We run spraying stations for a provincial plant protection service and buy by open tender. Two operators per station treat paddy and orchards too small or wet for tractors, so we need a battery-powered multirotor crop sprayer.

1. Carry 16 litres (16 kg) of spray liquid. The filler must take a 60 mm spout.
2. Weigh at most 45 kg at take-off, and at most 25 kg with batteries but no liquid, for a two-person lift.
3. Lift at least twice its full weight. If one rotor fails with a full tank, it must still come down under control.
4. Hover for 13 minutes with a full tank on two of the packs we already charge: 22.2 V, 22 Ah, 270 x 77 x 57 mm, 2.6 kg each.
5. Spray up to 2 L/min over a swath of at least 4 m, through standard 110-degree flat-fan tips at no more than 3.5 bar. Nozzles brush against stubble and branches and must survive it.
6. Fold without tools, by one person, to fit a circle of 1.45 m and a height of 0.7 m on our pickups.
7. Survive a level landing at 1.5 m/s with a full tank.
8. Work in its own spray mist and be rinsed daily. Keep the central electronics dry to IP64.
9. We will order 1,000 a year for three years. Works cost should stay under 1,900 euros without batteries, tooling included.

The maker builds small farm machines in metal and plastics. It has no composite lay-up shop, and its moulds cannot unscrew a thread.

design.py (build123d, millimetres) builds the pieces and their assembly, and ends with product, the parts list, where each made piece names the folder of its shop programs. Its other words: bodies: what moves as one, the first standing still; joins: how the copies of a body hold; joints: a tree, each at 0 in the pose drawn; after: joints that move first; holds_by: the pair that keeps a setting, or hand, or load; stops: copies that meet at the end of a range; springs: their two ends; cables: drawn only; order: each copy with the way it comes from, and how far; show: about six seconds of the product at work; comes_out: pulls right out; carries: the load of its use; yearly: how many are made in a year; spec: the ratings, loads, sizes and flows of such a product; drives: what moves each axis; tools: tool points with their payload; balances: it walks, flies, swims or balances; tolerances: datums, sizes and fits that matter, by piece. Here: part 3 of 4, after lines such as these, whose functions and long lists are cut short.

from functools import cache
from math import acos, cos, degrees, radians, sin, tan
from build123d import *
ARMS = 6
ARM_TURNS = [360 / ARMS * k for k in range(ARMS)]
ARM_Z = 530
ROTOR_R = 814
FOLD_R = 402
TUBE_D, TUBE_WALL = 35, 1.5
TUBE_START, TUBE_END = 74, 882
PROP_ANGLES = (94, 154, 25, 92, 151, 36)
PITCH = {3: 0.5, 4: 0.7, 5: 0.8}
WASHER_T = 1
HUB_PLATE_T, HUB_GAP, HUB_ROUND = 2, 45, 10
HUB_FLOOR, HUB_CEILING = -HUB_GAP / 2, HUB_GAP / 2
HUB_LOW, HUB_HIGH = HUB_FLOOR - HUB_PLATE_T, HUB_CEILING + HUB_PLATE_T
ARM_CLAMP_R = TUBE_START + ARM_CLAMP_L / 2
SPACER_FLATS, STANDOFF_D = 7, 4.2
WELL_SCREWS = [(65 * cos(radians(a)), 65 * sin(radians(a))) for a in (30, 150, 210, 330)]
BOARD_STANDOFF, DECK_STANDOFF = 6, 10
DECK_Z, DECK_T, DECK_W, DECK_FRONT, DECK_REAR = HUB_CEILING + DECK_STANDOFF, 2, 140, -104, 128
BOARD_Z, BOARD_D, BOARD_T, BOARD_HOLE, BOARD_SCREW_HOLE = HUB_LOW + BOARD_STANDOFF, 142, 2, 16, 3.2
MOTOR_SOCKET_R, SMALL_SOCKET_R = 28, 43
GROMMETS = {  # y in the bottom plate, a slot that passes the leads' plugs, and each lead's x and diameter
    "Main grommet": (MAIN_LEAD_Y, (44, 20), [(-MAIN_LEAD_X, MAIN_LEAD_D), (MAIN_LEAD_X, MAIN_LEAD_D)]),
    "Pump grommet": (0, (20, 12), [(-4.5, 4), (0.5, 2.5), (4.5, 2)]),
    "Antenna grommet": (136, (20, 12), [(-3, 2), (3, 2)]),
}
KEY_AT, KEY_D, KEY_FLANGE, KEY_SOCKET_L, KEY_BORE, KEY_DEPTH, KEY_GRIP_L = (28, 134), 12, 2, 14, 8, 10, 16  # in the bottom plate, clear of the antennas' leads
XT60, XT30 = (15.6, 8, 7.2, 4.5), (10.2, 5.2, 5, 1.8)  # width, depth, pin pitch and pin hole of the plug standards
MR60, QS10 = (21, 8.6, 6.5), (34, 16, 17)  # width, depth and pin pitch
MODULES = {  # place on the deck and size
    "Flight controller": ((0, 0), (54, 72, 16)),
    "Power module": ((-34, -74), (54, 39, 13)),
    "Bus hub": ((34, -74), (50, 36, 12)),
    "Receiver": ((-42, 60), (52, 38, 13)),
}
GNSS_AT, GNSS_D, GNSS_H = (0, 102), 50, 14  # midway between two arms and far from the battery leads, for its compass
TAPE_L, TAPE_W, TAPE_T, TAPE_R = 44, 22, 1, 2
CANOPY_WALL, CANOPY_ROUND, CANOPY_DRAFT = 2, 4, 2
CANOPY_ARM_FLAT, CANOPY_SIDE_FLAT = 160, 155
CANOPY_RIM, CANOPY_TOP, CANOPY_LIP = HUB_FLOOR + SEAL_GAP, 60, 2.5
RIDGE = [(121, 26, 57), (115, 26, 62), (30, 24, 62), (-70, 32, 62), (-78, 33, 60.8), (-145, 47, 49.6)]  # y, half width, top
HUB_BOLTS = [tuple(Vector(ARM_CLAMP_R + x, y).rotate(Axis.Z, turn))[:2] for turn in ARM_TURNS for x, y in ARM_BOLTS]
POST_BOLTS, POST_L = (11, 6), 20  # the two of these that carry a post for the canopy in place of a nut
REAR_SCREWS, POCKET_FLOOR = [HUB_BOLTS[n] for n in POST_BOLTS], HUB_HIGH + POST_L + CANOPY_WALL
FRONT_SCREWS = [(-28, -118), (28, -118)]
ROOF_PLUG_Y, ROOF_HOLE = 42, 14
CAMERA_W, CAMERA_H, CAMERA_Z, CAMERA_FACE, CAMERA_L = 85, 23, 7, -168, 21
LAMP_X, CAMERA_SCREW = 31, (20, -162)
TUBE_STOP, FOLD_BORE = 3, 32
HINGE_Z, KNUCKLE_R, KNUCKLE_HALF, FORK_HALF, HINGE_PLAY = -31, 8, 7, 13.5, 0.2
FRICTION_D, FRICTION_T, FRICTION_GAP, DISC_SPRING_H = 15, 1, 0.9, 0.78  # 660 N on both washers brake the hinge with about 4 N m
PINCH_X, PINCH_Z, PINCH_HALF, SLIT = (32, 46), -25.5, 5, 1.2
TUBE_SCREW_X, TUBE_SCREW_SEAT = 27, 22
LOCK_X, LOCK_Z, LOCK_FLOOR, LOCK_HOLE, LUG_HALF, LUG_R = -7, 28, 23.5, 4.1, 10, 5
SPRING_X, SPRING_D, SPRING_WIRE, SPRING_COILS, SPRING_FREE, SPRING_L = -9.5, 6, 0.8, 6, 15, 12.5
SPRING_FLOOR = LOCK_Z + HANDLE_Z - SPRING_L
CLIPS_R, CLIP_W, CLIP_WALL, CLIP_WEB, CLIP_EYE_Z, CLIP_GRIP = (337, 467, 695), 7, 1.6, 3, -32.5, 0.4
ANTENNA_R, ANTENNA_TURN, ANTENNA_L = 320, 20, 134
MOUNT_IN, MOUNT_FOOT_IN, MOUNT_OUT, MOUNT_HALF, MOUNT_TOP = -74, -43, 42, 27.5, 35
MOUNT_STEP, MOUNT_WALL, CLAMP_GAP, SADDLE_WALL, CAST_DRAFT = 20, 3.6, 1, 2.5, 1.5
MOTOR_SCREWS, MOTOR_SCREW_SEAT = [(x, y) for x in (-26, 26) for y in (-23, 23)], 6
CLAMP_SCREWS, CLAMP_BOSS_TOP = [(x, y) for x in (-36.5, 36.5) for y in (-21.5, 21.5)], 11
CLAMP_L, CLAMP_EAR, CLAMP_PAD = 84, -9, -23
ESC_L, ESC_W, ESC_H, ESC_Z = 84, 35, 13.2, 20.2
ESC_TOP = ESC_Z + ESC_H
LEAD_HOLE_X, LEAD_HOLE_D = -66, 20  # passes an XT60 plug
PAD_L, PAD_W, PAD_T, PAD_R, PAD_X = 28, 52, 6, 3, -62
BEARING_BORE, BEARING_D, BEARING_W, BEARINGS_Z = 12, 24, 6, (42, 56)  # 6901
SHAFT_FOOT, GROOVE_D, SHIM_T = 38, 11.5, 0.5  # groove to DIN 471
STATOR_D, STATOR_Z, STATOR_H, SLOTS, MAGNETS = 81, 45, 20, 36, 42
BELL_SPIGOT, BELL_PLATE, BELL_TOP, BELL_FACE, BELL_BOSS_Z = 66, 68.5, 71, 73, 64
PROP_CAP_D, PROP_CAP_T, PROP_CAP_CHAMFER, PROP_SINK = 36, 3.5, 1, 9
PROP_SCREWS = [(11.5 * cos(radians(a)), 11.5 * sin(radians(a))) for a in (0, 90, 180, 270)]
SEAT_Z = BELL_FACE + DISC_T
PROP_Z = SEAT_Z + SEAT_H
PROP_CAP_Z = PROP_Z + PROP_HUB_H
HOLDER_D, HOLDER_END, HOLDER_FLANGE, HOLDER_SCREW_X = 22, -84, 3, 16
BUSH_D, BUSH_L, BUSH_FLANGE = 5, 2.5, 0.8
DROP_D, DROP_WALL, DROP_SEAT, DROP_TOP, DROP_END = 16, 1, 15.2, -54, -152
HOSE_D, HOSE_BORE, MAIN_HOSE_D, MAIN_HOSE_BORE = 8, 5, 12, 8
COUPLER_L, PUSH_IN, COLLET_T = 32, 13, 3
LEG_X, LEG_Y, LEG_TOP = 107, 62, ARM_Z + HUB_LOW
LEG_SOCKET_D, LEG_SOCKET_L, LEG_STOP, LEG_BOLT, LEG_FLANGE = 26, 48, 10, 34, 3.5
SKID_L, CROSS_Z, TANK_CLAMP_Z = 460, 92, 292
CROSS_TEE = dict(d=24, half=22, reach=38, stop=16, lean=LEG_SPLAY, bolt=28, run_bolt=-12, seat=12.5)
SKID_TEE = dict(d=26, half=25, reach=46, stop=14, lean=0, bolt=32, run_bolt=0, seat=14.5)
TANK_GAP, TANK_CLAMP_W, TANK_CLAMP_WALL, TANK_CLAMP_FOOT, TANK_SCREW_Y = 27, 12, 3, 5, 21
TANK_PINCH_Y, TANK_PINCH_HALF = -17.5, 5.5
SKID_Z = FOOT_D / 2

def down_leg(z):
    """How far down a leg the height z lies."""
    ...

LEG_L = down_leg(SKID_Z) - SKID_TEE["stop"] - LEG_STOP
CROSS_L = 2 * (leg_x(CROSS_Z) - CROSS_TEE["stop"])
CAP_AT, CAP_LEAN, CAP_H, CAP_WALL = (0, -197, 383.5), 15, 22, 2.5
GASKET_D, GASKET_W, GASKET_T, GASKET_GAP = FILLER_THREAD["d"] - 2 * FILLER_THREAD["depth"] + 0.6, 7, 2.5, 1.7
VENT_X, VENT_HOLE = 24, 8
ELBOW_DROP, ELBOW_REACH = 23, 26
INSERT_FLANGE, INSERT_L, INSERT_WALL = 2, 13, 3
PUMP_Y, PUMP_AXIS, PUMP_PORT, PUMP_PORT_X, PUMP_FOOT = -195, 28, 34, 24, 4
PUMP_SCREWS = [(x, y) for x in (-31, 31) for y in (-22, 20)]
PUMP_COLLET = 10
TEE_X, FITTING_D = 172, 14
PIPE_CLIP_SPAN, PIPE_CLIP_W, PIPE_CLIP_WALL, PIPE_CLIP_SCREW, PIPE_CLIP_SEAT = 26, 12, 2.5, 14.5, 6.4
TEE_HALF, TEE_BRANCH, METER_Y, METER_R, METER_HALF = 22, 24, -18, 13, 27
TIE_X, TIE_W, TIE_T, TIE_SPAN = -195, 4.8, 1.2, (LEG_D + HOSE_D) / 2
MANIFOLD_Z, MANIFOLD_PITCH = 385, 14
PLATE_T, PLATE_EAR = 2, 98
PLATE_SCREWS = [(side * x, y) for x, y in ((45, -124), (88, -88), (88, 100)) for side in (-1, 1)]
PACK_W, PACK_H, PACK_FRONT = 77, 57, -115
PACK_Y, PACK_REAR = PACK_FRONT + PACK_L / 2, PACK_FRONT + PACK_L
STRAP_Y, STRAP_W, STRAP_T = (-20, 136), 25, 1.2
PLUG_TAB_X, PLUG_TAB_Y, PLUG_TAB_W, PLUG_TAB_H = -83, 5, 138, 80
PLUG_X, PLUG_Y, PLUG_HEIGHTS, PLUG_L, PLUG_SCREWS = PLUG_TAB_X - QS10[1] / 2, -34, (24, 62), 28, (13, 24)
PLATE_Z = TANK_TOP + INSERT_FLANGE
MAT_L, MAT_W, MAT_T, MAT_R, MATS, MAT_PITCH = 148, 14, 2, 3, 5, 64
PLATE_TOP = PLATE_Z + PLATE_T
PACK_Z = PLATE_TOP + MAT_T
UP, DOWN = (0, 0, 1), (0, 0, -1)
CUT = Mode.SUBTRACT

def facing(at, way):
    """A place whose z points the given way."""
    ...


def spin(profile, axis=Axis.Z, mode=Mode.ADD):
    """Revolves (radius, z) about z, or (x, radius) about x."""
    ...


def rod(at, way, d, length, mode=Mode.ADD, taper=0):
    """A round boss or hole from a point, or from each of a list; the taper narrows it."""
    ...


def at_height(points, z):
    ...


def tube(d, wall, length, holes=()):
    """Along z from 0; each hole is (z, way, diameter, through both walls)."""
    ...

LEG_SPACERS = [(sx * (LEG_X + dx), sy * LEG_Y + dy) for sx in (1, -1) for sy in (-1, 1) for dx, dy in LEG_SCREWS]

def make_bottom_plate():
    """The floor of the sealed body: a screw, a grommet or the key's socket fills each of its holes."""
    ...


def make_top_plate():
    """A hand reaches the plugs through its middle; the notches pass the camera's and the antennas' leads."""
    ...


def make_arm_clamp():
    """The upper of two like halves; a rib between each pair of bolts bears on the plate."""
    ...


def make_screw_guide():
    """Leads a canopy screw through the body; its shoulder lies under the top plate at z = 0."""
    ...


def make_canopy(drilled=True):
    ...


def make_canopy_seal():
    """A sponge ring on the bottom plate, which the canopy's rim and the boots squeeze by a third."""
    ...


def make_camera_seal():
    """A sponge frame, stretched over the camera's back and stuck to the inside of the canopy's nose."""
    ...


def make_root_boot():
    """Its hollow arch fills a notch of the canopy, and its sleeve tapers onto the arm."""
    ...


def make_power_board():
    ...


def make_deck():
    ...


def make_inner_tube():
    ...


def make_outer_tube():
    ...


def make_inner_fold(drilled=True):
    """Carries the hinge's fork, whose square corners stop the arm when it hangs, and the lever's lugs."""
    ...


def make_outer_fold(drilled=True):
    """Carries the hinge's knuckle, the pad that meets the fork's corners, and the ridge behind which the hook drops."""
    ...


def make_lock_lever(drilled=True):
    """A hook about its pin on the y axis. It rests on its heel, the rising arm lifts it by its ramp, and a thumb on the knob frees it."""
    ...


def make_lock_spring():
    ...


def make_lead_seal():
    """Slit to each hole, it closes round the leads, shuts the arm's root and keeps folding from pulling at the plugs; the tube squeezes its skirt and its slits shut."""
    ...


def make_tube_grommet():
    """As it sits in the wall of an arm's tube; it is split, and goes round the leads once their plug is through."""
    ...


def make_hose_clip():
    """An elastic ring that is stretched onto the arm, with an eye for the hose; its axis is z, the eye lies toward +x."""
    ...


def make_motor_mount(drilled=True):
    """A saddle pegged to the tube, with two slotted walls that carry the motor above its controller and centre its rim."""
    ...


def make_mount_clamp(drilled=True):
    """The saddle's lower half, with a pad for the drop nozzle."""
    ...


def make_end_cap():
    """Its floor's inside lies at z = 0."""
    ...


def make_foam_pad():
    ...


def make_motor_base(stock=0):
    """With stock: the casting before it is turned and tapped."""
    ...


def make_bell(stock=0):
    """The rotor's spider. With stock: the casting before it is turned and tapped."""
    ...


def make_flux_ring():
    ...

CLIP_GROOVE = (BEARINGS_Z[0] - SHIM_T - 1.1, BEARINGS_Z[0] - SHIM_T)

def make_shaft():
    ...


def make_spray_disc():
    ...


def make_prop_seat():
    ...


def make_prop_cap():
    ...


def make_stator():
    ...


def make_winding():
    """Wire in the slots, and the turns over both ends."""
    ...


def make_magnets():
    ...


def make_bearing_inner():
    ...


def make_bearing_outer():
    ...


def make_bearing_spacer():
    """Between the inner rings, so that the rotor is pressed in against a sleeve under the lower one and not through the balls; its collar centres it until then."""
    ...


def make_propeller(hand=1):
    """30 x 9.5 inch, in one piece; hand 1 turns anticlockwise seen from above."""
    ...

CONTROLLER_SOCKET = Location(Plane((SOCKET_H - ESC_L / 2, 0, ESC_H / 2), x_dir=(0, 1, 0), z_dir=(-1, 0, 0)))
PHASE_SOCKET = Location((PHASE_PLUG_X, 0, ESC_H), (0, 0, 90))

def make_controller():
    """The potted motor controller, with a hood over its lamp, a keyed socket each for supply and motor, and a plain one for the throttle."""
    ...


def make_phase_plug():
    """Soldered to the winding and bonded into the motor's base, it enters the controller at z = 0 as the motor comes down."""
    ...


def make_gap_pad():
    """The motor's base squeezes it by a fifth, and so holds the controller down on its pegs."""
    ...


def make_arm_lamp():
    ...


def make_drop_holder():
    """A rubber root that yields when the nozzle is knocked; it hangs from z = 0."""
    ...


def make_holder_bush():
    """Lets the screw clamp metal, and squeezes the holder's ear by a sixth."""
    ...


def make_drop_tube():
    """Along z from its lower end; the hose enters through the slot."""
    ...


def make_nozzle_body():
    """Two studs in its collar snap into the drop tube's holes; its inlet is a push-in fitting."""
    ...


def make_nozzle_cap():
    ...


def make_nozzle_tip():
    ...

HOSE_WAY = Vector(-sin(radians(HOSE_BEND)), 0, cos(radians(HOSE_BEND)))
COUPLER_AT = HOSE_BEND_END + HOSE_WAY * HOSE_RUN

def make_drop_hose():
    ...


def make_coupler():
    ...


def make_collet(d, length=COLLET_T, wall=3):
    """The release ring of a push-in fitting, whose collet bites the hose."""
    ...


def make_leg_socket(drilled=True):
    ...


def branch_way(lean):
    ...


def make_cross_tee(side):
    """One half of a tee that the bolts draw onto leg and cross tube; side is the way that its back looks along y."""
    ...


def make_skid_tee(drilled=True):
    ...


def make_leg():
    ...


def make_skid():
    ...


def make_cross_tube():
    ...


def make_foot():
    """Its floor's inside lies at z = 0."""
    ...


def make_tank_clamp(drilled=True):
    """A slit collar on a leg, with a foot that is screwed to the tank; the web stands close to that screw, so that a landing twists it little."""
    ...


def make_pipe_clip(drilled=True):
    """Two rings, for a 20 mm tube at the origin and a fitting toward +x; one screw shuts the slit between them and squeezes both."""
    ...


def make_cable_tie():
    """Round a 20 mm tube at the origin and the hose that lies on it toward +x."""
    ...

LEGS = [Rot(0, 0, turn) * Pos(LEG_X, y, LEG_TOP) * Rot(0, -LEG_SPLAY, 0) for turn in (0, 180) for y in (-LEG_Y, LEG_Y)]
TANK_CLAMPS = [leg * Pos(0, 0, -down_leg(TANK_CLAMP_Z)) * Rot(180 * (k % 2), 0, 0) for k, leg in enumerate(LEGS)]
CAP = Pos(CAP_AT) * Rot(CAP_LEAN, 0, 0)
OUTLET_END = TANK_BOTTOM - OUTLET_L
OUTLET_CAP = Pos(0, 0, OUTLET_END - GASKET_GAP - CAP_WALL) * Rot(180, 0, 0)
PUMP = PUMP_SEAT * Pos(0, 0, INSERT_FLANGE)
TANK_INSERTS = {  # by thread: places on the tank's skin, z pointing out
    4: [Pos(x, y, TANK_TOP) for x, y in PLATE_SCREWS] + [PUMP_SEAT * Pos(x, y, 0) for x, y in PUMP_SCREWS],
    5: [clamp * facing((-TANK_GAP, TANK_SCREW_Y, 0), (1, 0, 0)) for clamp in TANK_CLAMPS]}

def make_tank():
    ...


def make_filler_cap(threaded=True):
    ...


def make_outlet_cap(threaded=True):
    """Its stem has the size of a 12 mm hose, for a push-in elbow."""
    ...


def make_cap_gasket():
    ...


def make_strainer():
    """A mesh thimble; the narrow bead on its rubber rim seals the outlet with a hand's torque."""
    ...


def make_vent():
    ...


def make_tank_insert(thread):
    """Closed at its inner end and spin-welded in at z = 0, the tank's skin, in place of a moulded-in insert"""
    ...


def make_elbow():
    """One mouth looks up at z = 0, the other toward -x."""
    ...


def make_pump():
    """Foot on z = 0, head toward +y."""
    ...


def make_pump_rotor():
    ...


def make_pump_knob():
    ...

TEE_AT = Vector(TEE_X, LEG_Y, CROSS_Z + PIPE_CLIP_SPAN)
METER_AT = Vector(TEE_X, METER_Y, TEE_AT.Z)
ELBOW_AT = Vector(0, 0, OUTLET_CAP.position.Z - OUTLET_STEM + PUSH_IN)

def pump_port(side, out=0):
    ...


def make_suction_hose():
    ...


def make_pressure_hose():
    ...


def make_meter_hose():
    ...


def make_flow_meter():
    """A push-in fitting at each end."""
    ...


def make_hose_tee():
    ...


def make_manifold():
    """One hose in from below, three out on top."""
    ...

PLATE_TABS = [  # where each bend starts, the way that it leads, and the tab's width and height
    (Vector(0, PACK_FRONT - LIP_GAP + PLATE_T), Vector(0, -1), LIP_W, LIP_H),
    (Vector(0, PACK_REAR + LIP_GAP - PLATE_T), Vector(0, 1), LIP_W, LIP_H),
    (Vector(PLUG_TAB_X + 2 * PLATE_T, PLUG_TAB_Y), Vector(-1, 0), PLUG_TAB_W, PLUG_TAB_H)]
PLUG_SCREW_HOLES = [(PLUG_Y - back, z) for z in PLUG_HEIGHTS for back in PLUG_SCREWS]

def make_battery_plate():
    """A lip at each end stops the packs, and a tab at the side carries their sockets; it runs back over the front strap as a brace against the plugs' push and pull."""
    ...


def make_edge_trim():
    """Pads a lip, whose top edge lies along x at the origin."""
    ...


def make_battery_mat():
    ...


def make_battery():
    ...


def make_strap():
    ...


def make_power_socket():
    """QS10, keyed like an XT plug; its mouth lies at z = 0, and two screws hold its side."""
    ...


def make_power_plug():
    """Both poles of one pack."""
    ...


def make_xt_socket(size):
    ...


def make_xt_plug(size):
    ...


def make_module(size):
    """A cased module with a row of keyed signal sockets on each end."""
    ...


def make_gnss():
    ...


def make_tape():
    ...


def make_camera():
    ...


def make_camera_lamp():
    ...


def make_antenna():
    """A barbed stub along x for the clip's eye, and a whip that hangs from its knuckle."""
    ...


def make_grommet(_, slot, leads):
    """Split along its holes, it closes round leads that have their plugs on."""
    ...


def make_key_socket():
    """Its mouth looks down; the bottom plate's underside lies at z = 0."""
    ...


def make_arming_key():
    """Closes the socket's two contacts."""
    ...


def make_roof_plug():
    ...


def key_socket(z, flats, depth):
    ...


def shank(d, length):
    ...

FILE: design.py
def make_cap_screw(d, length):
    r = {3: 2.75, 4: 3.5, 5: 4.25, 6: 5}[d]
    with BuildPart() as part:
        spin([*shank(d, length), (d / 2, 0), (r, 0), (r, 0.9 * d), (0.9 * r, d), (0, d)])
        key_socket(d, {3: 2.5, 4: 3, 5: 4, 6: 5}[d], 0.55 * d)
    return part.part


def make_button_screw(d, length):
    r, h = 0.95 * d, 0.55 * d
    with BuildPart() as part:
        spin([*shank(d, length), (d / 2, 0), (r, 0), (r, 0.15 * h), (0.9 * r, 0.4 * h), (0.4 * r, h), (0, h)])
        key_socket(h, {3: 2, 4: 2.5, 5: 3}[d], 0.6 * h)
    return part.part


def make_countersunk_screw(d, length):
    with BuildPart() as part:
        spin([*shank(d, length), (d / 2, -0.62 * d), (1.12 * d, 0), (0, 0)])
        key_socket(0, 2.5, 1.7)
    return part.part


def make_lock_nut(d):
    flats, hexagon, height = {3: (5.5, 2.4, 4), 4: (7, 3.2, 5), 6: (10, 5.2, 7)}[d]
    with BuildPart() as part:
        with BuildSketch():
            RegularPolygon(flats / 2, 6, major_radius=False)
        extrude(amount=hexagon)
        rod((0, 0, hexagon), UP, 0.94 * flats, height - hexagon, taper=15)
        rod((0, 0, 0), UP, d, height, CUT)
    return part.part


def make_insert(d, length):
    with BuildPart() as part:
        spin([(d / 2, 0), (d / 2 + 0.5, 0), (d / 2 + 0.5, -length), (d / 2, -length)])
    return part.part


def make_washer():
    return tube(16, 4.8, WASHER_T)


def make_friction_washer():
    return tube(FRICTION_D, (FRICTION_D - 6.2) / 2, FRICTION_T)


def make_disc_spring():
    """DIN 2093 A 12.5, pressed through three quarters of its travel."""
    with BuildPart() as part:
        spin([(6.25, 0), (6.25, 0.7), (3.1, DISC_SPRING_H), (3.1, DISC_SPRING_H - 0.7)])
    return part.part


LOCK_GROOVE = 2 * LUG_HALF + 0.2


def make_lock_pin():
    """Its head bears at z = 0."""
    with BuildPart() as part:
        spin([(0, 1), (3, 1), (3, 0), (2, 0), (2, -LOCK_GROOVE), (1.6, -LOCK_GROOVE), (1.6, -LOCK_GROOVE - 0.65), (2, -LOCK_GROOVE - 0.65), (2, -LOCK_GROOVE - 1.5), (1.6, -LOCK_GROOVE - 2), (0, -LOCK_GROOVE - 2)])
    return part.part


def make_e_clip():
    with BuildPart() as part:
        with BuildSketch():
            Circle(3.5)
            Circle(1.6, mode=CUT)
            Rectangle(4, 2.7, align=(Align.MIN, Align.CENTER), mode=CUT)
        extrude(amount=0.6)
    return part.part


def make_standoff(length):
    return tube(STANDOFF_D, (STANDOFF_D - 3) / 2, length)


def make_spacer(length):
    """Hexagonal, tapped M4."""
    with BuildPart() as part:
        with BuildSketch():
            RegularPolygon(SPACER_FLATS / 2, 6, major_radius=False)
            Circle(2, mode=CUT)
        extrude(amount=length)
    return part.part


def make_shim():
    return tube(16, 2, SHIM_T)


def make_circlip():
    with BuildPart() as part:
        with BuildSketch():
            with Locations((-0.35, 0)):
                Circle(7.2)
            with Locations((7.3, -2.1), (7.3, 2.1)):
                Circle(1.7)
                Circle(0.85, mode=CUT)
            Circle(GROOVE_D / 2, mode=CUT)
            with Locations((7, 0)):
                Rectangle(6, 1, mode=CUT)
        extrude(amount=-1)
    return part.part


# ---------------------------------------------------------------- places
HUB = Pos(0, 0, ARM_Z)
ARM = [HUB * Rot(0, 0, turn) for turn in ARM_TURNS]
FOLDS = [arm * Pos(FOLD_R, 0, 0) for arm in ARM]
MOTORS = [arm * Pos(ROTOR_R, 0, 0) for arm in ARM]
ROTORS = [Pos(motor.position) * Rot(0, 0, angle) for motor, angle in zip(MOTORS, PROP_ANGLES)]
LEVERS = [fold * Pos(LOCK_X, 0, LOCK_Z) for fold in FOLDS]
CONTROLLERS = [motor * Pos(0, 0, ESC_Z) for motor in MOTORS]
ALONG = Location(Plane((0, 0, 0), x_dir=UP, z_dir=(1, 0, 0)))  # lays a tube along an arm, its holes upright
HANGING = Location(Plane((0, 0, 0), x_dir=DOWN, z_dir=(1, 0, 0)))
FLIP = Rot(180, 0, 0)
COUPLERS = [motor * facing(COUPLER_AT, HOSE_WAY) for motor in MOTORS]
ANTENNA_ARMS = [(ARM[1], -1), (ARM[2], 1)]
ANTENNA_CLIPS = [arm * Pos(ANTENNA_R, 0, 0) * Rot(side * ANTENNA_TURN, 0, 0) for arm, side in ANTENNA_ARMS]
ANTENNAS = [clip * Pos(0, 0, CLIP_EYE_Z) * Rot(-side * ANTENNA_TURN, 0, 0) for clip, (_, side) in zip(ANTENNA_CLIPS, ANTENNA_ARMS)]
CROSS_TEES = [leg * Pos(0, 0, -down_leg(CROSS_Z)) for leg in LEGS]
SKID_TEES = [leg * Location(Plane((0, 0, -down_leg(SKID_Z)), x_dir=DOWN, z_dir=(0, 1, 0))) for leg in LEGS]
SKIDS = [leg * Location(Plane((0, LEG_Y - SKID_L / 2, -down_leg(SKID_Z)), x_dir=(1, 0, 0), z_dir=(0, 1, 0))) for leg in LEGS[::2]]
LEG_CLIPS = [leg * Pos(0, 0, -down_leg(MANIFOLD_Z)) * Rot(0, 0, turn) for leg, turn in ((LEGS[1], 90), (LEGS[2], -90))]
MANIFOLDS = [clip * Pos(PIPE_CLIP_SPAN, 0, 0) * Rot(0, 0, turn) for clip, turn in zip(LEG_CLIPS, (-90, -90))]
TEE_CLIPS = [Pos(TEE_X + side * (TEE_HALF - PIPE_CLIP_W / 2 - 0.5), LEG_Y, CROSS_Z) * ALONG for side in (-1, 1)]
POWER_PLUGS = [Location(Plane((PLUG_X, PLUG_Y, PLATE_Z + z), x_dir=UP, z_dir=(0, -1, 0))) for z in PLUG_HEIGHTS]
BOARD_TOP = BOARD_Z + BOARD_T
MOTOR_SOCKETS = [arm * Pos(MOTOR_SOCKET_R, 0, BOARD_TOP) * Rot(0, 0, 90) for arm in ARM]
SMALL_SOCKETS = [HUB * Pos(0, side * SMALL_SOCKET_R, BOARD_TOP) for side in (-1, 1)]
GROMMET_AT = {name: HUB * Pos(0, y, HUB_LOW) for name, (y, _, _) in GROMMETS.items()}
DECK_TOP = DECK_Z + DECK_T
MODULE_AT = {name: HUB * Pos(*at, DECK_TOP + TAPE_T) for name, (at, _) in MODULES.items()}
HOOD_UNDERSIDE = CAMERA_Z - CAMERA_H / 2 - 3
CAMERA_SEAL = HUB * Pos(0, CANOPY_WALL - CANOPY_SIDE_FLAT + (CAMERA_Z - CANOPY_RIM) * tan(radians(CANOPY_DRAFT)), CAMERA_Z) * Rot(-90 - CANOPY_DRAFT, 0, 0)
ARM_HANDS = [1 - 2 * (k % 2) for k in range(ARMS)]


def bolted(place, at, half):
    """The places of a bolt along y and of its nut."""
    return place * facing(Vector(at) + Vector(0, half, 0), (0, 1, 0)), place * facing(Vector(at) - Vector(0, half, 0), (0, -1, 0))


def tee_bolts(places, size):
    return [bolted(place, at, size["seat"]) for place in places for at in (branch_way(size["lean"]) * size["bolt"], (0, 0, size["run_bolt"]))]


PIVOTS = [bolted(fold, (0, 0, HINGE_Z), FORK_HALF + WASHER_T) for fold in FOLDS]
CLIP_SCREWS = [*TEE_CLIPS, LEG_CLIPS[0] * FLIP, LEG_CLIPS[1]]  # the heads on the leg clips look away from the tank
CLIP_BOLTS = [bolted(clip, (PIPE_CLIP_SCREW, 0, 0), PIPE_CLIP_SEAT) for clip in CLIP_SCREWS]
SOCKET_BOLTS = [bolted(leg, (0, 0, -LEG_BOLT), LEG_SOCKET_D / 2 + 1.15) for leg in LEGS]
CROSS_BOLTS, SKID_BOLTS = tee_bolts(CROSS_TEES, CROSS_TEE), tee_bolts(SKID_TEES, SKID_TEE)
TUBE_SCREWS = [fold * Pos(way * TUBE_SCREW_X, 0, TUBE_SCREW_SEAT) for fold in FOLDS for way in (-1, 1)]  # their tips pin the tubes
PINCHES = [bolted(fold, (way * x, 0, PINCH_Z), PINCH_HALF) for fold in FOLDS for way in (-1, 1) for x in PINCH_X]


def copies(piece, places):
    return [place * piece for place in places]


if __name__ == "__main__":
    clip, pipe_clip, small_nut, long_bolt = make_hose_clip(), make_pipe_clip(), make_lock_nut(3), make_cap_screw(3, 35)
    power_socket, power_plug, motor_plug = make_power_socket(), make_power_plug(), make_xt_plug(XT60)
    assembly = Compound(children=[
        HUB * Pos(0, 0, HUB_LOW) * make_bottom_plate(),  # Bottom plate-1
        HUB * Pos(0, 0, HUB_CEILING) * make_top_plate(),  # Top plate-1
        *copies(make_arm_clamp(), [arm * Pos(ARM_CLAMP_R, 0, 0) * half for arm in ARM for half in (Location(), FLIP)]),  # Arm clamp
        *copies(make_cap_screw(4, 55), [HUB * facing(at, DOWN) for at in at_height(HUB_BOLTS, HUB_LOW)]),  # Arm bolt
        *copies(make_lock_nut(4), [HUB * Pos(at) for n, at in enumerate(at_height(HUB_BOLTS, HUB_HIGH)) if n not in POST_BOLTS]),  # Arm nut
        *copies(make_spacer(POST_L), [HUB * Pos(at) for at in at_height(REAR_SCREWS, HUB_HIGH)]),  # Canopy post
        *copies(make_spacer(HUB_GAP), [HUB * Pos(at) for at in at_height(LEG_SPACERS, HUB_FLOOR)]),  # Leg spacer
        *copies(make_button_screw(4, 10), [HUB * Pos(at) for at in at_height(LEG_SPACERS, HUB_HIGH)]),  # Spacer screw
        *copies(make_screw_guide(), [HUB * Pos(at) for at in at_height(FRONT_SCREWS, HUB_CEILING)]),  # Screw guide
        *copies(make_standoff(BOARD_STANDOFF), [HUB * Pos(at) for at in at_height(WELL_SCREWS, HUB_LOW)]),  # Board standoff
        *copies(make_standoff(DECK_STANDOFF), [HUB * Pos(at) for at in at_height(WELL_SCREWS, HUB_CEILING)]),  # Deck standoff
        HUB * Pos(0, 0, BOARD_Z) * make_power_board(),  # Power board-1
        *copies(make_button_screw(3, 8), [HUB * Pos(at) for at in at_height(WELL_SCREWS, BOARD_TOP)]),  # Board screw
        *copies(make_xt_socket(XT60), MOTOR_SOCKETS),  # Motor socket
        *copies(motor_plug, MOTOR_SOCKETS),  # Motor plug
        *copies(make_xt_socket(XT30), SMALL_SOCKETS),  # Small socket
        *copies(make_xt_plug(XT30), SMALL_SOCKETS),  # Small plug
        GROMMET_AT["Main grommet"] * make_grommet(*GROMMETS["Main grommet"]),  # Main grommet-1
        GROMMET_AT["Pump grommet"] * make_grommet(*GROMMETS["Pump grommet"]),  # Pump grommet-1
        GROMMET_AT["Antenna grommet"] * make_grommet(*GROMMETS["Antenna grommet"]),  # Antenna grommet-1
        HUB * Pos(*KEY_AT, HUB_LOW) * make_key_socket(),  # Key socket-1
        HUB * Pos(*KEY_AT, HUB_LOW) * make_arming_key(),  # Arming key-1
        HUB * Pos(0, 0, DECK_Z) * make_deck(),  # Deck-1
        *copies(make_button_screw(3, 8), [HUB * Pos(at) for at in at_height(WELL_SCREWS, DECK_TOP)]),  # Deck screw
        *copies(make_tape(), [HUB * Pos(*at, DECK_TOP) for at in [at for at, _ in MODULES.values()] + [GNSS_AT]]),  # Foam tape
        MODULE_AT["Flight controller"] * make_module(MODULES["Flight controller"][1]),  # Flight controller-1
        MODULE_AT["Power module"] * make_module(MODULES["Power module"][1]),  # Power module-1
        MODULE_AT["Bus hub"] * make_module(MODULES["Bus hub"][1]),  # Bus hub-1
        MODULE_AT["Receiver"] * make_module(MODULES["Receiver"][1]),  # Receiver-1
        HUB * Pos(*GNSS_AT, DECK_TOP + TAPE_T) * make_gnss(),  # Satellite antenna-1
        HUB * Pos(0, 0, HUB_FLOOR) * make_canopy_seal(),  # Canopy seal-1
        HUB * make_canopy(),  # Canopy-1
        *copies(make_insert(3, 6), [HUB * facing(at, DOWN) for at in at_height(FRONT_SCREWS, HUB_HIGH)]),  # Insert
        *copies(make_cap_screw(4, 8), [HUB * Pos(at) for at in at_height(REAR_SCREWS, POCKET_FLOOR)]),  # Canopy screw
        *copies(make_cap_screw(3, 55), [HUB * facing(at, DOWN) for at in at_height(FRONT_SCREWS, HUB_LOW)]),  # Nose screw
        HUB * Pos(0, ROOF_PLUG_Y, RIDGE[1][2]) * make_roof_plug(),  # Roof plug-1
        HUB * make_camera(),  # Camera-1
        *copies(make_camera_lamp(), [HUB * facing((side * LAMP_X, CAMERA_FACE, CAMERA_Z), (0, -1, 0)) for side in (-1, 1)]),  # Camera lamp
        *copies(make_button_screw(3, 8), [HUB * facing((side * CAMERA_SCREW[0], CAMERA_SCREW[1], HOOD_UNDERSIDE), DOWN) for side in (-1, 1)]),  # Camera screw
        CAMERA_SEAL * make_camera_seal(),  # Camera seal-1

        *copies(make_inner_tube(), [arm * Pos(TUBE_START, 0, 0) * ALONG for arm in ARM]),  # Inner tube
        *copies(make_lead_seal(), [arm * Pos(TUBE_START, 0, 0) for arm in ARM]),  # Lead seal
        *copies(make_root_boot(), ARM),  # Root boot
        *copies(make_inner_fold(), FOLDS),  # Inner fold half

        *copies(make_outer_fold(), FOLDS),  # Outer fold half
        *copies(make_cap_screw(6, 40), [bolt for bolt, _ in PIVOTS]),  # Pivot bolt
        *copies(make_lock_nut(6), [nut * Pos(0, 0, DISC_SPRING_H) for _, nut in PIVOTS]),  # Pivot nut
        *copies(make_disc_spring(), [nut for _, nut in PIVOTS]),  # Disc spring
        *copies(make_washer(), [seat * Pos(0, 0, -WASHER_T) for pivot in PIVOTS for seat in pivot]),  # Pivot washer
        *copies(make_friction_washer(), [seat for fold in FOLDS for seat in bolted(fold, (0, 0, HINGE_Z), KNUCKLE_HALF)]),  # Friction washer
        *copies(make_lock_lever(), LEVERS),  # Lock lever
        *copies(make_lock_pin(), [lever * facing((0, LUG_HALF, 0), (0, 1, 0)) for lever in LEVERS]),  # Lock pin
        *copies(make_e_clip(), [lever * Location(Plane((0, LUG_HALF - LOCK_GROOVE, 0), x_dir=DOWN, z_dir=(0, -1, 0))) for lever in LEVERS]),  # Lock clip
        *copies(make_lock_spring(), [fold * Pos(LOCK_X + SPRING_X, 0, SPRING_FLOOR) for fold in FOLDS]),  # Lock spring
        *copies(make_cap_screw(3, 14), [bolt for bolt, _ in PINCHES]),  # Pinch screw
        *copies(small_nut, [nut for _, nut in PINCHES]),  # Pinch nut
        *copies(make_insert(3, 4), TUBE_SCREWS),  # Tube insert
        *copies(make_button_screw(3, 6), TUBE_SCREWS),  # Tube screw
        *copies(make_outer_tube(), [fold * Pos(TUBE_STOP, 0, 0) * ALONG for fold in FOLDS]),  # Outer tube
        *copies(make_tube_grommet(), [motor * Pos(LEAD_HOLE_X, 0, 0) for motor in MOTORS]),  # Tube grommet
        *copies(clip, [arm * Pos(r, 0, 0) * HANGING for arm in ARM for r in CLIPS_R] + [place * HANGING for place in ANTENNA_CLIPS]),  # Hose clip
        *copies(make_antenna(), ANTENNAS),  # Antenna
        *copies(make_end_cap(), [arm * Pos(TUBE_END, 0, 0) * ALONG for arm in ARM]),  # End cap

        *copies(make_motor_mount(), MOTORS),  # Motor mount
        *copies(make_mount_clamp(), MOTORS),  # Mount clamp
        *copies(make_cap_screw(4, 20), [motor * facing(at, DOWN) for motor in MOTORS for at in at_height(CLAMP_SCREWS, CLAMP_EAR)]),  # Clamp screw
        *copies(make_cap_screw(4, 35), [motor * facing(at, DOWN) for motor in MOTORS for at in at_height(MOTOR_SCREWS, MOTOR_SCREW_SEAT)]),  # Motor screw
        *copies(make_controller(), CONTROLLERS),  # Motor controller
        *copies(motor_plug, [controller * CONTROLLER_SOCKET for controller in CONTROLLERS]),  # Controller plug
        *copies(make_phase_plug(), [controller * PHASE_SOCKET for controller in CONTROLLERS]),  # Phase plug
        *copies(make_gap_pad(), [motor * Pos(0, 0, ESC_TOP) for motor in MOTORS]),  # Gap pad
        *copies(make_arm_lamp(), [motor * Pos(ESC_L / 2 + 1.5, 0, ESC_Z + ESC_H / 2) for motor in MOTORS]),  # Arm lamp
        *copies(make_foam_pad(), [motor * Pos(PAD_X, 0, MOUNT_TOP) for motor in MOTORS]),  # Foam pad
        *copies(make_motor_base(), MOTORS),  # Motor base
        *copies(make_stator(), [motor * Pos(0, 0, STATOR_Z) for motor in MOTORS]),  # Stator
        *copies(make_winding(), [motor * Pos(0, 0, STATOR_Z) for motor in MOTORS]),  # Winding
        *copies(make_bearing_outer(), [motor * Pos(0, 0, z) for motor in MOTORS for z in BEARINGS_Z]),  # Bearing outer ring
        *copies(make_bearing_inner(), [motor * Pos(0, 0, z) for motor in MOTORS for z in BEARINGS_Z]),  # Bearing inner ring
        *copies(make_bearing_spacer(), [motor * Pos(0, 0, BEARINGS_Z[0] + BEARING_W) for motor in MOTORS]),  # Bearing spacer
        *copies(make_shaft(), ROTORS),  # Shaft
        *copies(make_shim(), [rotor * Pos(0, 0, CLIP_GROOVE[1]) for rotor in ROTORS]),  # Shim
        *copies(make_circlip(), [rotor * Pos(0, 0, CLIP_GROOVE[1]) for rotor in ROTORS]),  # Circlip
        *copies(make_bell(), ROTORS),  # Bell
        *copies(make_flux_ring(), ROTORS),  # Flux ring
        *copies(make_magnets(), [rotor * Pos(0, 0, STATOR_Z) for rotor in ROTORS]),  # Magnet ring
        *copies(make_spray_disc(), [rotor * Pos(0, 0, BELL_FACE) for rotor in ROTORS]),  # Spray disc
        *copies(make_prop_seat(), [rotor * Pos(0, 0, SEAT_Z) for rotor in ROTORS]),  # Propeller seat
        *copies(make_propeller(1), [rotor * Pos(0, 0, PROP_Z) for rotor in ROTORS[::2]]),  # Anticlockwise propeller
        *copies(make_propeller(-1), [rotor * Pos(0, 0, PROP_Z) for rotor in ROTORS[1::2]]),  # Clockwise propeller
        *copies(make_prop_cap(), [rotor * Pos(0, 0, PROP_CAP_Z) for rotor in ROTORS]),  # Propeller cap
        *copies(make_countersunk_screw(4, 30), [rotor * Pos(at) for rotor in ROTORS for at in at_height(PROP_SCREWS, PROP_CAP_Z + PROP_CAP_T)]),  # Propeller screw

        *copies(make_drop_holder(), [motor * Pos(0, 0, CLAMP_PAD) for motor in MOTORS]),  # Drop holder
        *copies(make_holder_bush(), [motor * Pos(side * HOLDER_SCREW_X, 0, CLAMP_PAD) for motor in MOTORS for side in (-1, 1)]),  # Holder bush
        *copies(make_button_screw(3, 8), [motor * facing((side * HOLDER_SCREW_X, 0, CLAMP_PAD - BUSH_L - BUSH_FLANGE), DOWN) for motor in MOTORS for side in (-1, 1)]),  # Holder screw
        *copies(make_drop_tube(), [motor * Pos(0, 0, DROP_END) for motor in MOTORS]),  # Drop tube
        *copies(make_nozzle_body(), MOTORS),  # Nozzle body
        *copies(make_nozzle_tip(), MOTORS),  # Nozzle tip
        *copies(make_nozzle_cap(), MOTORS),  # Nozzle cap
        *copies(make_collet(HOSE_D, wall=2.5), [motor * Pos(0, 0, DROP_END) for motor in MOTORS]),  # Nozzle ring
        *copies(make_drop_hose(), MOTORS),  # Drop hose
        *copies(make_coupler(), COUPLERS),  # Coupler
        *copies(make_collet(HOSE_D), [coupler * Pos(0, 0, z) for coupler in COUPLERS for z in (-COLLET_T, COUPLER_L)]),  # Coupler ring

        *copies(make_leg_socket(), LEGS),  # Leg socket
        *copies(make_cap_screw(4, 16), [HUB * facing(at, DOWN) for at in at_height(LEG_SPACERS, HUB_LOW - LEG_FLANGE)]),  # Socket screw
        *copies(make_leg(), [leg * Pos(0, 0, -LEG_STOP - LEG_L) for leg in LEGS]),  # Leg
        *copies(long_bolt, [bolt for bolt, _ in SOCKET_BOLTS]),  # Leg bolt
        *copies(small_nut, [nut for _, nut in SOCKET_BOLTS]),  # Leg nut
        *copies(make_cross_tee(1), CROSS_TEES),  # Left tee half
        *copies(make_cross_tee(-1), CROSS_TEES),  # Right tee half
        *copies(make_cross_tube(), [Pos(-CROSS_L / 2, y, CROSS_Z) * HANGING for y in (-LEG_Y, LEG_Y)]),  # Cross tube
        *copies(make_cap_screw(3, 30), [bolt for bolt, _ in CROSS_BOLTS]),  # Cross bolt
        *copies(small_nut, [nut for _, nut in CROSS_BOLTS]),  # Cross nut
        *copies(make_skid_tee(), SKID_TEES),  # Skid tee
        *copies(make_skid(), SKIDS),  # Skid
        *copies(long_bolt, [bolt for bolt, _ in SKID_BOLTS]),  # Skid bolt
        *copies(small_nut, [nut for _, nut in SKID_BOLTS]),  # Skid nut
        *copies(make_foot(), [skid * end for skid in SKIDS for end in (FLIP, Pos(0, 0, SKID_L))]),  # Foot

        Location() * make_tank(),  # Tank-1
        *copies(make_tank_insert(4), TANK_INSERTS[4]),  # Small tank insert
        *copies(make_tank_insert(5), TANK_INSERTS[5]),  # Large tank insert
        *copies(make_tank_clamp(), TANK_CLAMPS),  # Tank clamp
        *copies(make_cap_screw(5, 16), [place * Pos(0, 0, INSERT_FLANGE + TANK_CLAMP_FOOT) for place in TANK_INSERTS[5]]),  # Tank screw
        *copies(make_cap_screw(3, 12), [clamp * facing((TANK_PINCH_HALF, TANK_PINCH_Y, 0), (1, 0, 0)) for clamp in TANK_CLAMPS]),  # Tank clamp screw
        CAP * make_filler_cap(),  # Filler cap-1
        CAP * Pos(0, 0, -CAP_WALL - GASKET_T) * make_cap_gasket(),  # Cap gasket-1
        CAP * Pos(VENT_X, 0, 0) * make_vent(),  # Vent valve-1
        OUTLET_CAP * make_outlet_cap(),  # Outlet cap-1
        Pos(0, 0, OUTLET_END - GASKET_GAP) * make_strainer(),  # Strainer-1
        Pos(ELBOW_AT) * make_elbow(),  # Elbow-1
        *copies(make_collet(MAIN_HOSE_D), [Pos(ELBOW_AT), facing(ELBOW_AT - Vector(ELBOW_REACH, 0, ELBOW_DROP), (-1, 0, 0))]),  # Elbow ring
        PUMP * make_pump(),  # Pump-1
        PUMP * facing((0, 0, PUMP_AXIS), (0, 1, 0)) * make_pump_rotor(),  # Pump rotor-1
        PUMP * facing((0, 48, PUMP_AXIS - 10), (0, 1, 0)) * make_pump_knob(),  # Pressure knob-1
        *copies(make_collet(MAIN_HOSE_D, PUMP_COLLET), [facing(pump_port(side), (side, 0, 0)) for side in (-1, 1)]),  # Pump ring
        *copies(make_button_screw(4, 12), [PUMP * Pos(at) for at in at_height(PUMP_SCREWS, PUMP_FOOT)]),  # Pump screw
        Location() * make_suction_hose(),  # Suction hose-1
        Location() * make_pressure_hose(),  # Pressure hose-1
        Pos(METER_AT) * make_flow_meter(),  # Flow meter-1
        *copies(make_collet(MAIN_HOSE_D), [facing(METER_AT + Vector(0, side * METER_HALF, 0), (0, side, 0)) for side in (-1, 1)]),  # Meter ring
        facing(METER_AT + Vector(0, METER_HALF - PUSH_IN, 0), (0, 1, 0)) * make_meter_hose(),  # Meter hose-1
        Pos(TEE_AT) * make_hose_tee(),  # Hose tee-1
        facing(TEE_AT - Vector(0, TEE_BRANCH, 0), (0, -1, 0)) * make_collet(MAIN_HOSE_D),  # Tee ring-1
        *copies(pipe_clip, TEE_CLIPS),  # Tee clip
        *copies(pipe_clip, LEG_CLIPS),  # Leg clip
        *copies(make_cap_screw(3, 20), [bolt for bolt, _ in CLIP_BOLTS]),  # Clip screw
        *copies(small_nut, [nut for _, nut in CLIP_BOLTS]),  # Clip nut
        Pos(TIE_X, LEG_Y, CROSS_Z) * ALONG * make_cable_tie(),  # Cable tie-1
        *copies(make_manifold(), MANIFOLDS),  # Manifold

        Pos(0, 0, PLATE_Z) * make_battery_plate(),  # Battery plate-1
        *copies(make_button_screw(4, 10), [Pos(at) for at in at_height(PLATE_SCREWS, PLATE_TOP)]),  # Plate screw
        *copies(make_battery_mat(), [Pos(0, PACK_Y + (k - MATS // 2) * MAT_PITCH, PLATE_TOP) for k in range(MATS)]),  # Battery mat
        *copies(make_battery(), [Pos(side * PACK_W / 2, PACK_Y, PACK_Z) for side in (-1, 1)]),  # Battery
        *copies(make_strap(), [Pos(0, y, PLATE_Z) for y in STRAP_Y]),  # Strap
        *copies(make_edge_trim(), [Pos(start + way * 1.5 * PLATE_T) * Pos(0, 0, PLATE_Z + height) for start, way, _, height in PLATE_TABS[:2]]),  # Edge trim
        POWER_PLUGS[0] * power_socket,  # Red socket-1
        POWER_PLUGS[1] * power_socket,  # Black socket-1
        *copies(make_button_screw(3, 8), [facing((PLUG_TAB_X + PLATE_T, y, PLATE_Z + z), (1, 0, 0)) for y, z in PLUG_SCREW_HOLES]),  # Plug screw
        *copies(power_plug, POWER_PLUGS),  # Battery plug
    ])


# ---------------------------------------------------------------- product
def point(place, *at):
    return [round(v, 2) for v in (place * Pos(*at or (0, 0, 0))).position]


def way(place, *direction):
    return [round(v, 5) for v in (place * Pos(*direction)).position - place.position]


def named(name, *numbers):
    return [f"{name}-{n}" for n in numbers]


def first(name, count):
    return named(name, *range(1, count + 1))


def of(k, name, each=1):
    """The copies of a piece that belong to arm, leg or side k."""
    return named(name, *range(k * each + 1, (k + 1) * each + 1))


def one(k, name):
    return f"{name}-{k + 1}"


def put(names, source=UP, travel=80, place=Location(), **more):
    return {"put": [names] if isinstance(names, str) else names, "from": way(place, *source), "travel": travel, **more}


def threaded(name):
    return {"put": [name], "in_place": "threaded"}


def group(name, *steps):
    return {"group": name, "steps": list(steps)}


def made(folder, material, finish, **more):
    return {"folder": folder, "material": material, "finish": finish, **more}


def bought(name, finish, material, grams, **more):
    return {"bought": name, "finish": finish, "material": material, "grams": grams, **more}


def thread(male, d, pitch, start, end):
    return {"male": male, "d": d, "pitch": pitch, "from": list(start), "to": list(end)}


def propeller(k):
    return f"{'Anticlockwise' if ARM_HANDS[k] > 0 else 'Clockwise'} propeller-{k // 2 + 1}"


OUT, IN, LEFT, RIGHT = (1, 0, 0), (-1, 0, 0), (0, 1, 0), (0, -1, 0)
NYLON, BLACK, BRIGHT, ANODISED = "PA6-GF30", "#202024 plastic", "aluminium", "black anodised"
PAINTED = "#1f1f24 paint"
STATOR = "wound stator 8120, 36 slots, 100 rpm/V, 48 V 52 A"
BEARING = "deep-groove ball bearing 6901-2RS C3, 12 x 24 x 6"  # the greater play is for two tight rings
CONTROLLER = "field-oriented motor controller 12S 80 A with navigation lamp, potted"
NOZZLE = "diaphragm nozzle body with 8 mm push-in inlet, bayonet cap and 110-01 flat fan tip"
COUPLER = "push-in straight coupler 8 mm"
PUMP_UNIT = "diaphragm pump with brushless motor 48 V 60 W, 5 L/min, 0.35 MPa, IP67"
CAMERA = "FPV camera with two LED lamps 12 V 6 W"
TEE, ELBOW = "push-in tee 8-12-8", "push-in elbow 12 mm"
METER = "turbine flow meter 0.2 to 6 L/min, 12 mm push-in ends, 5 V pulse output"
POWER_SOCKET = "QS10 keyed two-pole anti-spark socket 180 A, 400 A peak"
SOCKET_THREADS = [thread(False, 3, PITCH[3], (0, -QS10[1] / 2, z), (0, 0, z)) for z in PLUG_SCREWS]
SCREWS = {  # those without a lock nut go in with threadlocker or, next to plastic, a nylon patch
    "Insert": "INSERT M3x6", "Pinch nut": "ISO10511 M3", "Board screw": "ISO7380 M3x8", "Deck screw": "ISO7380 M3x8", "Spacer screw": "ISO7380 M4x10", "Nose screw": "ISO4762 M3x55",
    "Canopy screw": "ISO4762 M4x8", "Camera screw": "ISO7380 M3x8", "Arm bolt": "ISO4762 M4x55", "Arm nut": "ISO10511 M4", "Pivot bolt": "ISO4762 M6x40", "Pivot nut": "ISO7040 M6",
    "Board standoff": "STANDOFF M3x6", "Deck standoff": "STANDOFF M3x10", "Lock clip": "DIN6799 3.2", "Pinch screw": "ISO4762 M3x14", "Tube insert": "INSERT M3x4", "Tube screw": "ISO7380 M3x6",
    "Motor screw": "ISO4762 M4x35", "Clamp screw": "ISO4762 M4x20", "Propeller screw": "ISO10642 M4x30", "Holder screw": "ISO7380 M3x8", "Socket screw": "ISO4762 M4x16",
    "Leg bolt": "ISO4762 M3x35", "Leg nut": "ISO10511 M3", "Cross bolt": "ISO4762 M3x30", "Cross nut": "ISO10511 M3", "Skid bolt": "ISO4762 M3x35", "Skid nut": "ISO10511 M3",
    "Tank screw": "ISO4762 M5x16", "Tank clamp screw": "ISO4762 M3x12", "Pump screw": "ISO7380 M4x12", "Clip screw": "ISO4762 M3x20", "Clip nut": "ISO10511 M3",
    "Plate screw": "ISO7380 M4x10", "Plug screw": "ISO7380 M3x8"}
PIECES = {
    "Bottom plate": made("bottom_plate", "aluminium 6061-T6", ANODISED),
    "Top plate": made("top_plate", "aluminium 6061-T6", ANODISED),
    "Arm clamp": made("arm_clamp", "aluminium A380", BRIGHT),
    "Screw guide": made("screw_guide", "aluminium 6061-T6", BRIGHT),
    "Canopy": made("canopy", "ASA", "#f2f3f6 plastic"),
    "Canopy seal": made("canopy_seal", "foam", "black rubber"),  # closed-cell EPDM sponge
    "Camera seal": made("camera_seal", "foam", "black rubber"),  # closed-cell EPDM sponge
    "Root boot": made("root_boot", "rubber EPDM", "black rubber"),
    "Power board": made("power_board", "FR4", "black"),
    "Deck": made("deck", "aluminium 5052-H32", ANODISED),
    "Inner tube": made("inner_tube", "aluminium 6061-T6", ANODISED),
    "Inner fold half": made("inner_fold", NYLON, BLACK),
    "Outer fold half": made("outer_fold", NYLON, BLACK),
    "Lock lever": made("lock_lever", "aluminium A380", PAINTED),
    "Lock spring": made("lock_spring", "stainless steel 304", "stainless steel"),
    "Hose clip": made("hose_clip", "TPU", BLACK),
    "End cap": made("end_cap", "TPU", "black rubber"),
    "Motor mount": made("motor_mount", "aluminium A380", BRIGHT, threads=[thread(False, 4, PITCH[4], (x, y, CLAMP_GAP), (x, y, CLAMP_BOSS_TOP)) for x, y in CLAMP_SCREWS]),
    "Mount clamp": made("mount_clamp", "aluminium A380", BRIGHT, threads=[thread(False, 3, PITCH[3], (x, 0, CLAMP_PAD), (x, 0, -TUBE_D / 2)) for x in (-HOLDER_SCREW_X, HOLDER_SCREW_X)]),
    "Foam pad": made("foam_pad", "foam", "#d6cb7e plastic"),
    "Motor base": made("motor_base", "aluminium A380", PAINTED),
    "Bell": made("bell", "aluminium A380", PAINTED),
    "Flux ring": made("flux_ring", "mild steel S235", PAINTED),
    "Shaft": made("shaft", "stainless steel 303", "stainless steel"),
    "Bearing spacer": made("bearing_spacer", "aluminium 6061-T6", BRIGHT),
    "Spray disc": made("spray_disc", "aluminium 5052-H32", ANODISED),
    "Propeller seat": made("prop_seat", "aluminium 6061-T6", BRIGHT),
    "Propeller cap": made("prop_cap", "aluminium 6061-T6", BRIGHT),
    "Drop holder": made("drop_holder", "rubber EPDM", "black rubber"),
    "Drop tube": made("drop_tube", "aluminium 6061-T6", ANODISED),
    "Leg socket": made("leg_socket", NYLON, BLACK),
    "Leg": made("leg", "aluminium 6061-T6", ANODISED),
    "Left tee half": made("left_tee_half", "aluminium A380", BRIGHT),
    "Right tee half": made("right_tee_half", "aluminium A380", BRIGHT),
    "Cross tube": made("cross_tube", "aluminium 6061-T6", ANODISED),
    "Skid tee": made("skid_tee", NYLON, BLACK),
    "Skid": made("skid", "aluminium 6061-T6", ANODISED),
    "Foot": made("foot", "rubber EPDM", "black rubber"),
    "Tank": made("tank", "HDPE", "#e9ebe8 plastic"),
    "Tank clamp": made("tank_clamp", "aluminium A380", BRIGHT),
    "Filler cap": made("filler_cap", "PP", "#3f86f0 plastic"),
    "Cap gasket": made("cap_gasket", "foam", "black rubber"),  # closed-cell EPDM sponge
    "Outlet cap": made("outlet_cap", "PP", BLACK),
    "Tee clip": made("pipe_clip", NYLON, "#c8322d plastic"),
    "Leg clip": made("pipe_clip", NYLON, BLACK),
    "Battery plate": made("battery_plate", "aluminium 5052-H32", BRIGHT),
    "Battery mat": made("battery_mat", "rubber EPDM", "black rubber"),
    "Foam tape": made("foam_tape", "foam", "grey plastic"),

    "Outer tube": bought("roll-wrapped carbon fibre tube 35 x 32, cut to length and drilled", "#26262e plastic", "carbon fibre", 115),
    "Anticlockwise propeller": bought("carbon fibre propeller 30 x 9.5 inch, anticlockwise", "#34374a plastic", "carbon fibre", 150),
    "Clockwise propeller": bought("carbon fibre propeller 30 x 9.5 inch, clockwise", "#34374a plastic", "carbon fibre", 150),
    "Stator": bought(STATOR, "steel", "electrical steel", 250),
    "Winding": bought(STATOR, "copper", "copper", 120),
    "Magnet ring": bought("ring of 42 arc magnets N42SH for stator 8120", "nickel", "neodymium magnet", 62),
    "Bearing outer ring": bought(BEARING, "steel", "bearing steel 100Cr6", 7),
    "Bearing inner ring": bought(BEARING, "steel", "bearing steel 100Cr6", 4),
    "Pivot washer": bought("washer 6.4 x 16 x 1", "stainless steel", "stainless steel 304", 1.3),
    "Friction washer": bought("polyurethane friction washer 6.2 x 15 x 1", "black rubber", "TPU", 0.2),
    "Disc spring": bought("disc spring DIN 2093 A 12.5 x 6.2 x 0.7, 660 N", "stainless steel", "stainless spring steel 301", 0.5, flexible=True),
    "Lock pin": bought("clevis pin 4 x 22 with groove", "stainless steel", "stainless steel 304", 2.4),
    "Leg spacer": bought("hexagon spacer M4 x 45", BRIGHT, "aluminium", 3.6, threads=[thread(False, 4, PITCH[4], (0, 0, z), (0, 0, z + depth)) for z, depth in ((0, 14), (HUB_GAP, -14))]),
    "Canopy post": bought("hexagon spacer M4 x 20", "stainless steel", "stainless steel 304", 4.7, threads=[thread(False, 4, PITCH[4], (0, 0, 0), (0, 0, POST_L))]),
    "Shim": bought("shim washer 12 x 16 x 0.5", "stainless steel", "stainless steel 304", 0.3),
    "Circlip": bought("circlip DIN 471 12 x 1", "stainless steel", "stainless spring steel 301", 0.5, flexible=True),
    "Motor controller": bought(CONTROLLER, PAINTED, "aluminium", 95),
    "Arm lamp": bought(CONTROLLER, "#d6cf8c plastic", "PC", 6),
    "Gap pad": bought("thermal gap pad 36 x 30 x 2", "grey rubber", "silicone", 4),
    "Nozzle ring": bought(NOZZLE, BLACK, "acetal (POM)", 0.3),
    "Nozzle body": bought(NOZZLE, BLACK, "acetal (POM)", 28),
    "Nozzle cap": bought(NOZZLE, "#1f9e55 plastic", "acetal (POM)", 6),
    "Nozzle tip": bought(NOZZLE, "#1f9e55 plastic", "acetal (POM)", 1),
    "Drop hose": bought("polyurethane hose 8 x 5", "clear", "TPU", 4, tube=HOSE_D),
    "Coupler": bought(COUPLER, BLACK, "acetal (POM)", 6),
    "Coupler ring": bought(COUPLER, "#3d45b8 plastic", "acetal (POM)", 0.5),
    "Pump": bought(PUMP_UNIT, BLACK, "PA6-GF30", 290),
    "Pump rotor": bought(PUMP_UNIT, "steel", "steel", 92),
    "Pressure knob": bought(PUMP_UNIT, "#9c2a26 plastic", "PA6", 1),
    "Pump ring": bought(PUMP_UNIT, "#2466b8 plastic", "acetal (POM)", 3),
    "Suction hose": bought("polyurethane hose 12 x 8", "clear", "TPU", 30, tube=MAIN_HOSE_D),
    "Pressure hose": bought("polyurethane hose 12 x 8", "clear", "TPU", 28, tube=MAIN_HOSE_D),
    "Meter hose": bought("polyurethane hose 12 x 8", "clear", "TPU", 4, tube=MAIN_HOSE_D),
    "Flow meter": bought(METER, BLACK, "acetal (POM)", 30),
    "Meter ring": bought(METER, BLACK, "acetal (POM)", 0.7),
    "Hose tee": bought(TEE, BLACK, "acetal (POM)", 14),
    "Tee ring": bought(TEE, "#3d45b8 plastic", "acetal (POM)", 1),
    "Manifold": bought("push-in three-way branch 8 mm", BLACK, "acetal (POM)", 20),
    "Elbow": bought(ELBOW, BLACK, "acetal (POM)", 18),
    "Elbow ring": bought(ELBOW, "#3d45b8 plastic", "acetal (POM)", 0.7),
    "Cable tie": bought("cable tie 4.8 mm", BLACK, "PA6", 1, flexible=True),
    "Strainer": bought("suction strainer 50 mesh with rubber rim", "grey rubber", "rubber EPDM", 6),
    "Vent valve": bought("tank vent valve 8 mm, push-in", "white plastic", "silicone", 1.5),
    "Small tank insert": bought("spin-weld tank insert with blind stainless thread M4", "#e9ebe8 plastic", "HDPE", 4, threads=[thread(False, 4, PITCH[4], (0, 0, INSERT_FLANGE), (0, 0, INSERT_FLANGE - INSERT_L))]),
    "Large tank insert": bought("spin-weld tank insert with blind stainless thread M5", "#e9ebe8 plastic", "HDPE", 5, threads=[thread(False, 5, PITCH[5], (0, 0, INSERT_FLANGE), (0, 0, INSERT_FLANGE - INSERT_L))]),
    "Battery": bought("lithium polymer battery 6S 22.2 V 22 Ah 25C with protection board and thermistor", "#25233a plastic", "lithium polymer cells", 2600),
    "Strap": bought("hook-and-loop battery strap 25 mm with buckle", "black fabric", "fabric", 14),
    "Edge trim": bought("rubber edge trim for 2 mm sheet", "black rubber", "rubber EPDM", 3),
    "Red socket": bought(f"{POWER_SOCKET}, red", "#c8322d plastic", "PA6", 30, threads=SOCKET_THREADS),
    "Black socket": bought(f"{POWER_SOCKET}, black", BLACK, "PA6", 30, threads=SOCKET_THREADS),
    "Battery plug": bought("QS10 keyed two-pole plug 180 A, 400 A peak", BLACK, "PA6", 30),
    "Motor socket": bought("XT60 board socket 60 A", "#f0b81c plastic", "PA6", 4),
    "Motor plug": bought("XT60 plug 60 A", "#f0b81c plastic", "PA6", 4),
    "Controller plug": bought("XT60 plug 60 A", "#f0b81c plastic", "PA6", 4),
    "Phase plug": bought("MR60 three-pole plug 60 A", BLACK, "PA6", 5),
    "Small socket": bought("XT30 board socket 15 A", "#f0b81c plastic", "PA6", 1),
    "Small plug": bought("XT30 plug 15 A", "#f0b81c plastic", "PA6", 1),
    "Flight controller": bought("agricultural flight controller with inertial sensors and barometer, 5 V 5 W", "#3a3b40 paint", "aluminium", 87),
    "Power module": bought("power management module 12S in, 5 V 3 A and 12 V 2 A out", BLACK, "ABS", 41),
    "Bus hub": bought("CAN hub 12 V", BLACK, "ABS", 30),
    "Receiver": bought("2.4 GHz control, telemetry and video receiver 12 V 2 W", BLACK, "ABS", 30),
    "Satellite antenna": bought("GNSS antenna with compass 5 V", "white plastic", "ABS", 45),
    "Antenna": bought("whip antenna 2.4 GHz", BLACK, "TPE", 12),
    "Camera": bought(CAMERA, BLACK, "ABS", 55, threads=[thread(False, 3, PITCH[3], (x, CAMERA_SCREW[1], CAMERA_Z - CAMERA_H / 2), (x, CAMERA_SCREW[1], CAMERA_Z - CAMERA_H / 2 + 7)) for x in (-CAMERA_SCREW[0], CAMERA_SCREW[0])]),
    "Camera lamp": bought(CAMERA, "#e8dfa8 plastic", "PC", 1),
    "Main grommet": bought("split oval grommet 44 x 20 x 2 for two 8.5 mm cables", "black rubber", "rubber EPDM", 5),
    "Pump grommet": bought("split oval grommet 20 x 12 x 2 for three cables", "black rubber", "rubber EPDM", 1.5),
    "Antenna grommet": bought("split oval grommet 20 x 12 x 2 for two 2 mm cables", "black rubber", "rubber EPDM", 1.5),
    "Key socket": bought("two-pole panel socket 12 mm, potted, IP67 with or without its plug", BLACK, "PA6", 4),
    "Arming key": bought("shorting plug for two-pole panel socket 12 mm, red", "#c8322d plastic", "PA6", 4),
    "Tube grommet": bought("split rubber grommet 16 x 20 x 1.5", "black rubber", "rubber EPDM", 1),
    "Lead seal": bought("ribbed and slit three-hole cable plug for a 32 mm bore", "black rubber", "rubber EPDM", 7),
    "Holder bush": bought("flanged spacer M3 5 x 2.5", "stainless steel", "stainless steel 304", 0.5),
    "Roof plug": bought("rubber breather plug 14 with membrane, IP67", "#a9adb3 plastic", "rubber EPDM", 1.5),  # the barometer breathes through it
    **{name: {"bought": size} if "INSERT" in size else {"bought": size, "finish": "stainless steel", "material": "stainless steel 304"} for name, size in SCREWS.items()},
}


def arm_body(k):
    single = ("Outer fold half", "Outer tube", "Tube grommet", "End cap", "Motor mount", "Mount clamp", "Motor controller", "Arm lamp", "Foam pad", "Motor base", "Stator", "Winding", "Drop holder", "Drop tube",
              "Nozzle body", "Nozzle tip", "Nozzle cap", "Nozzle ring", "Drop hose", "Coupler", "Controller plug", "Phase plug", "Gap pad")
    return ([one(k, name) for name in single] + of(k, "Pinch nut", 4)[2:] + of(k, "Pinch screw", 4)[2:] + of(k, "Tube insert", 2)[1:] + of(k, "Tube screw", 2)[1:] + of(k, "Hose clip", 3)[1:] + of(k, "Motor screw", 4)
            + of(k, "Clamp screw", 4) + of(k, "Bearing outer ring", 2) + of(k, "Holder bush", 2) + of(k, "Holder screw", 2) + of(k, "Coupler ring", 2))


def rotor_body(k):
    single = ("Shaft", "Bearing spacer", "Shim", "Circlip", "Bell", "Flux ring", "Magnet ring", "Spray disc", "Propeller seat", "Propeller cap")
    return [one(k, name) for name in single] + [propeller(k)] + of(k, "Bearing inner ring", 2) + of(k, "Propeller screw", 4)


def arm_joins(k):
    pairs = [("Inner fold half", "Inner tube", "clamp"), ("Outer fold half", "Outer tube", "clamp"), ("Lock clip", "Lock pin", "snap"), ("Root boot", "Inner tube", "press"),
             ("Lead seal", "Inner tube", "press"), ("Tube grommet", "Outer tube", "snap"),
             ("Motor mount", "Outer tube", "clamp"), ("Mount clamp", "Outer tube", "clamp"), ("End cap", "Outer tube", "press"), ("Gap pad", "Motor controller", "glue"),
             ("Controller plug", "Motor controller", "press"), ("Phase plug", "Motor controller", "press"), ("Phase plug", "Motor base", "glue"),
             ("Foam pad", "Motor mount", "glue"), ("Stator", "Motor base", "glue"), ("Shaft", "Bell", "press"), ("Circlip", "Shaft", "snap"), ("Flux ring", "Bell", "glue"), ("Magnet ring", "Flux ring", "glue"),
             ("Drop tube", "Drop holder", "press"), ("Nozzle body", "Drop tube", "snap"), ("Drop hose", "Nozzle body", "press"), ("Coupler", "Drop hose", "press"),
             ("Motor socket", None, "solder"), ("Motor plug", "Motor socket", "press")]
    return ([[one(k, a), one(k, b) if b else "Power board-1", how] for a, b, how in pairs]
            + [[half, one(k, "Inner tube"), "clamp"] for half in of(k, "Arm clamp", 2)]
            + [[insert, one(k, half), "press"] for insert, half in zip(of(k, "Tube insert", 2), ("Inner fold half", "Outer fold half"))]
            + [[clip, one(k, holder), "press"] for clip, holder in zip(of(k, "Hose clip", 3), ("Inner tube", "Outer tube", "Outer tube"))]
            + [[ring, one(k, seat), "press"] for name, seat in (("Bearing outer ring", "Motor base"), ("Bearing inner ring", "Shaft")) for ring in of(k, name, 2)])


DECK_UNITS = [f"{name}-1" for name in (*MODULES, "Satellite antenna")]
ANTENNA_CLIP_NAMES = named("Hose clip", 3 * ARMS + 1, 3 * ARMS + 2)
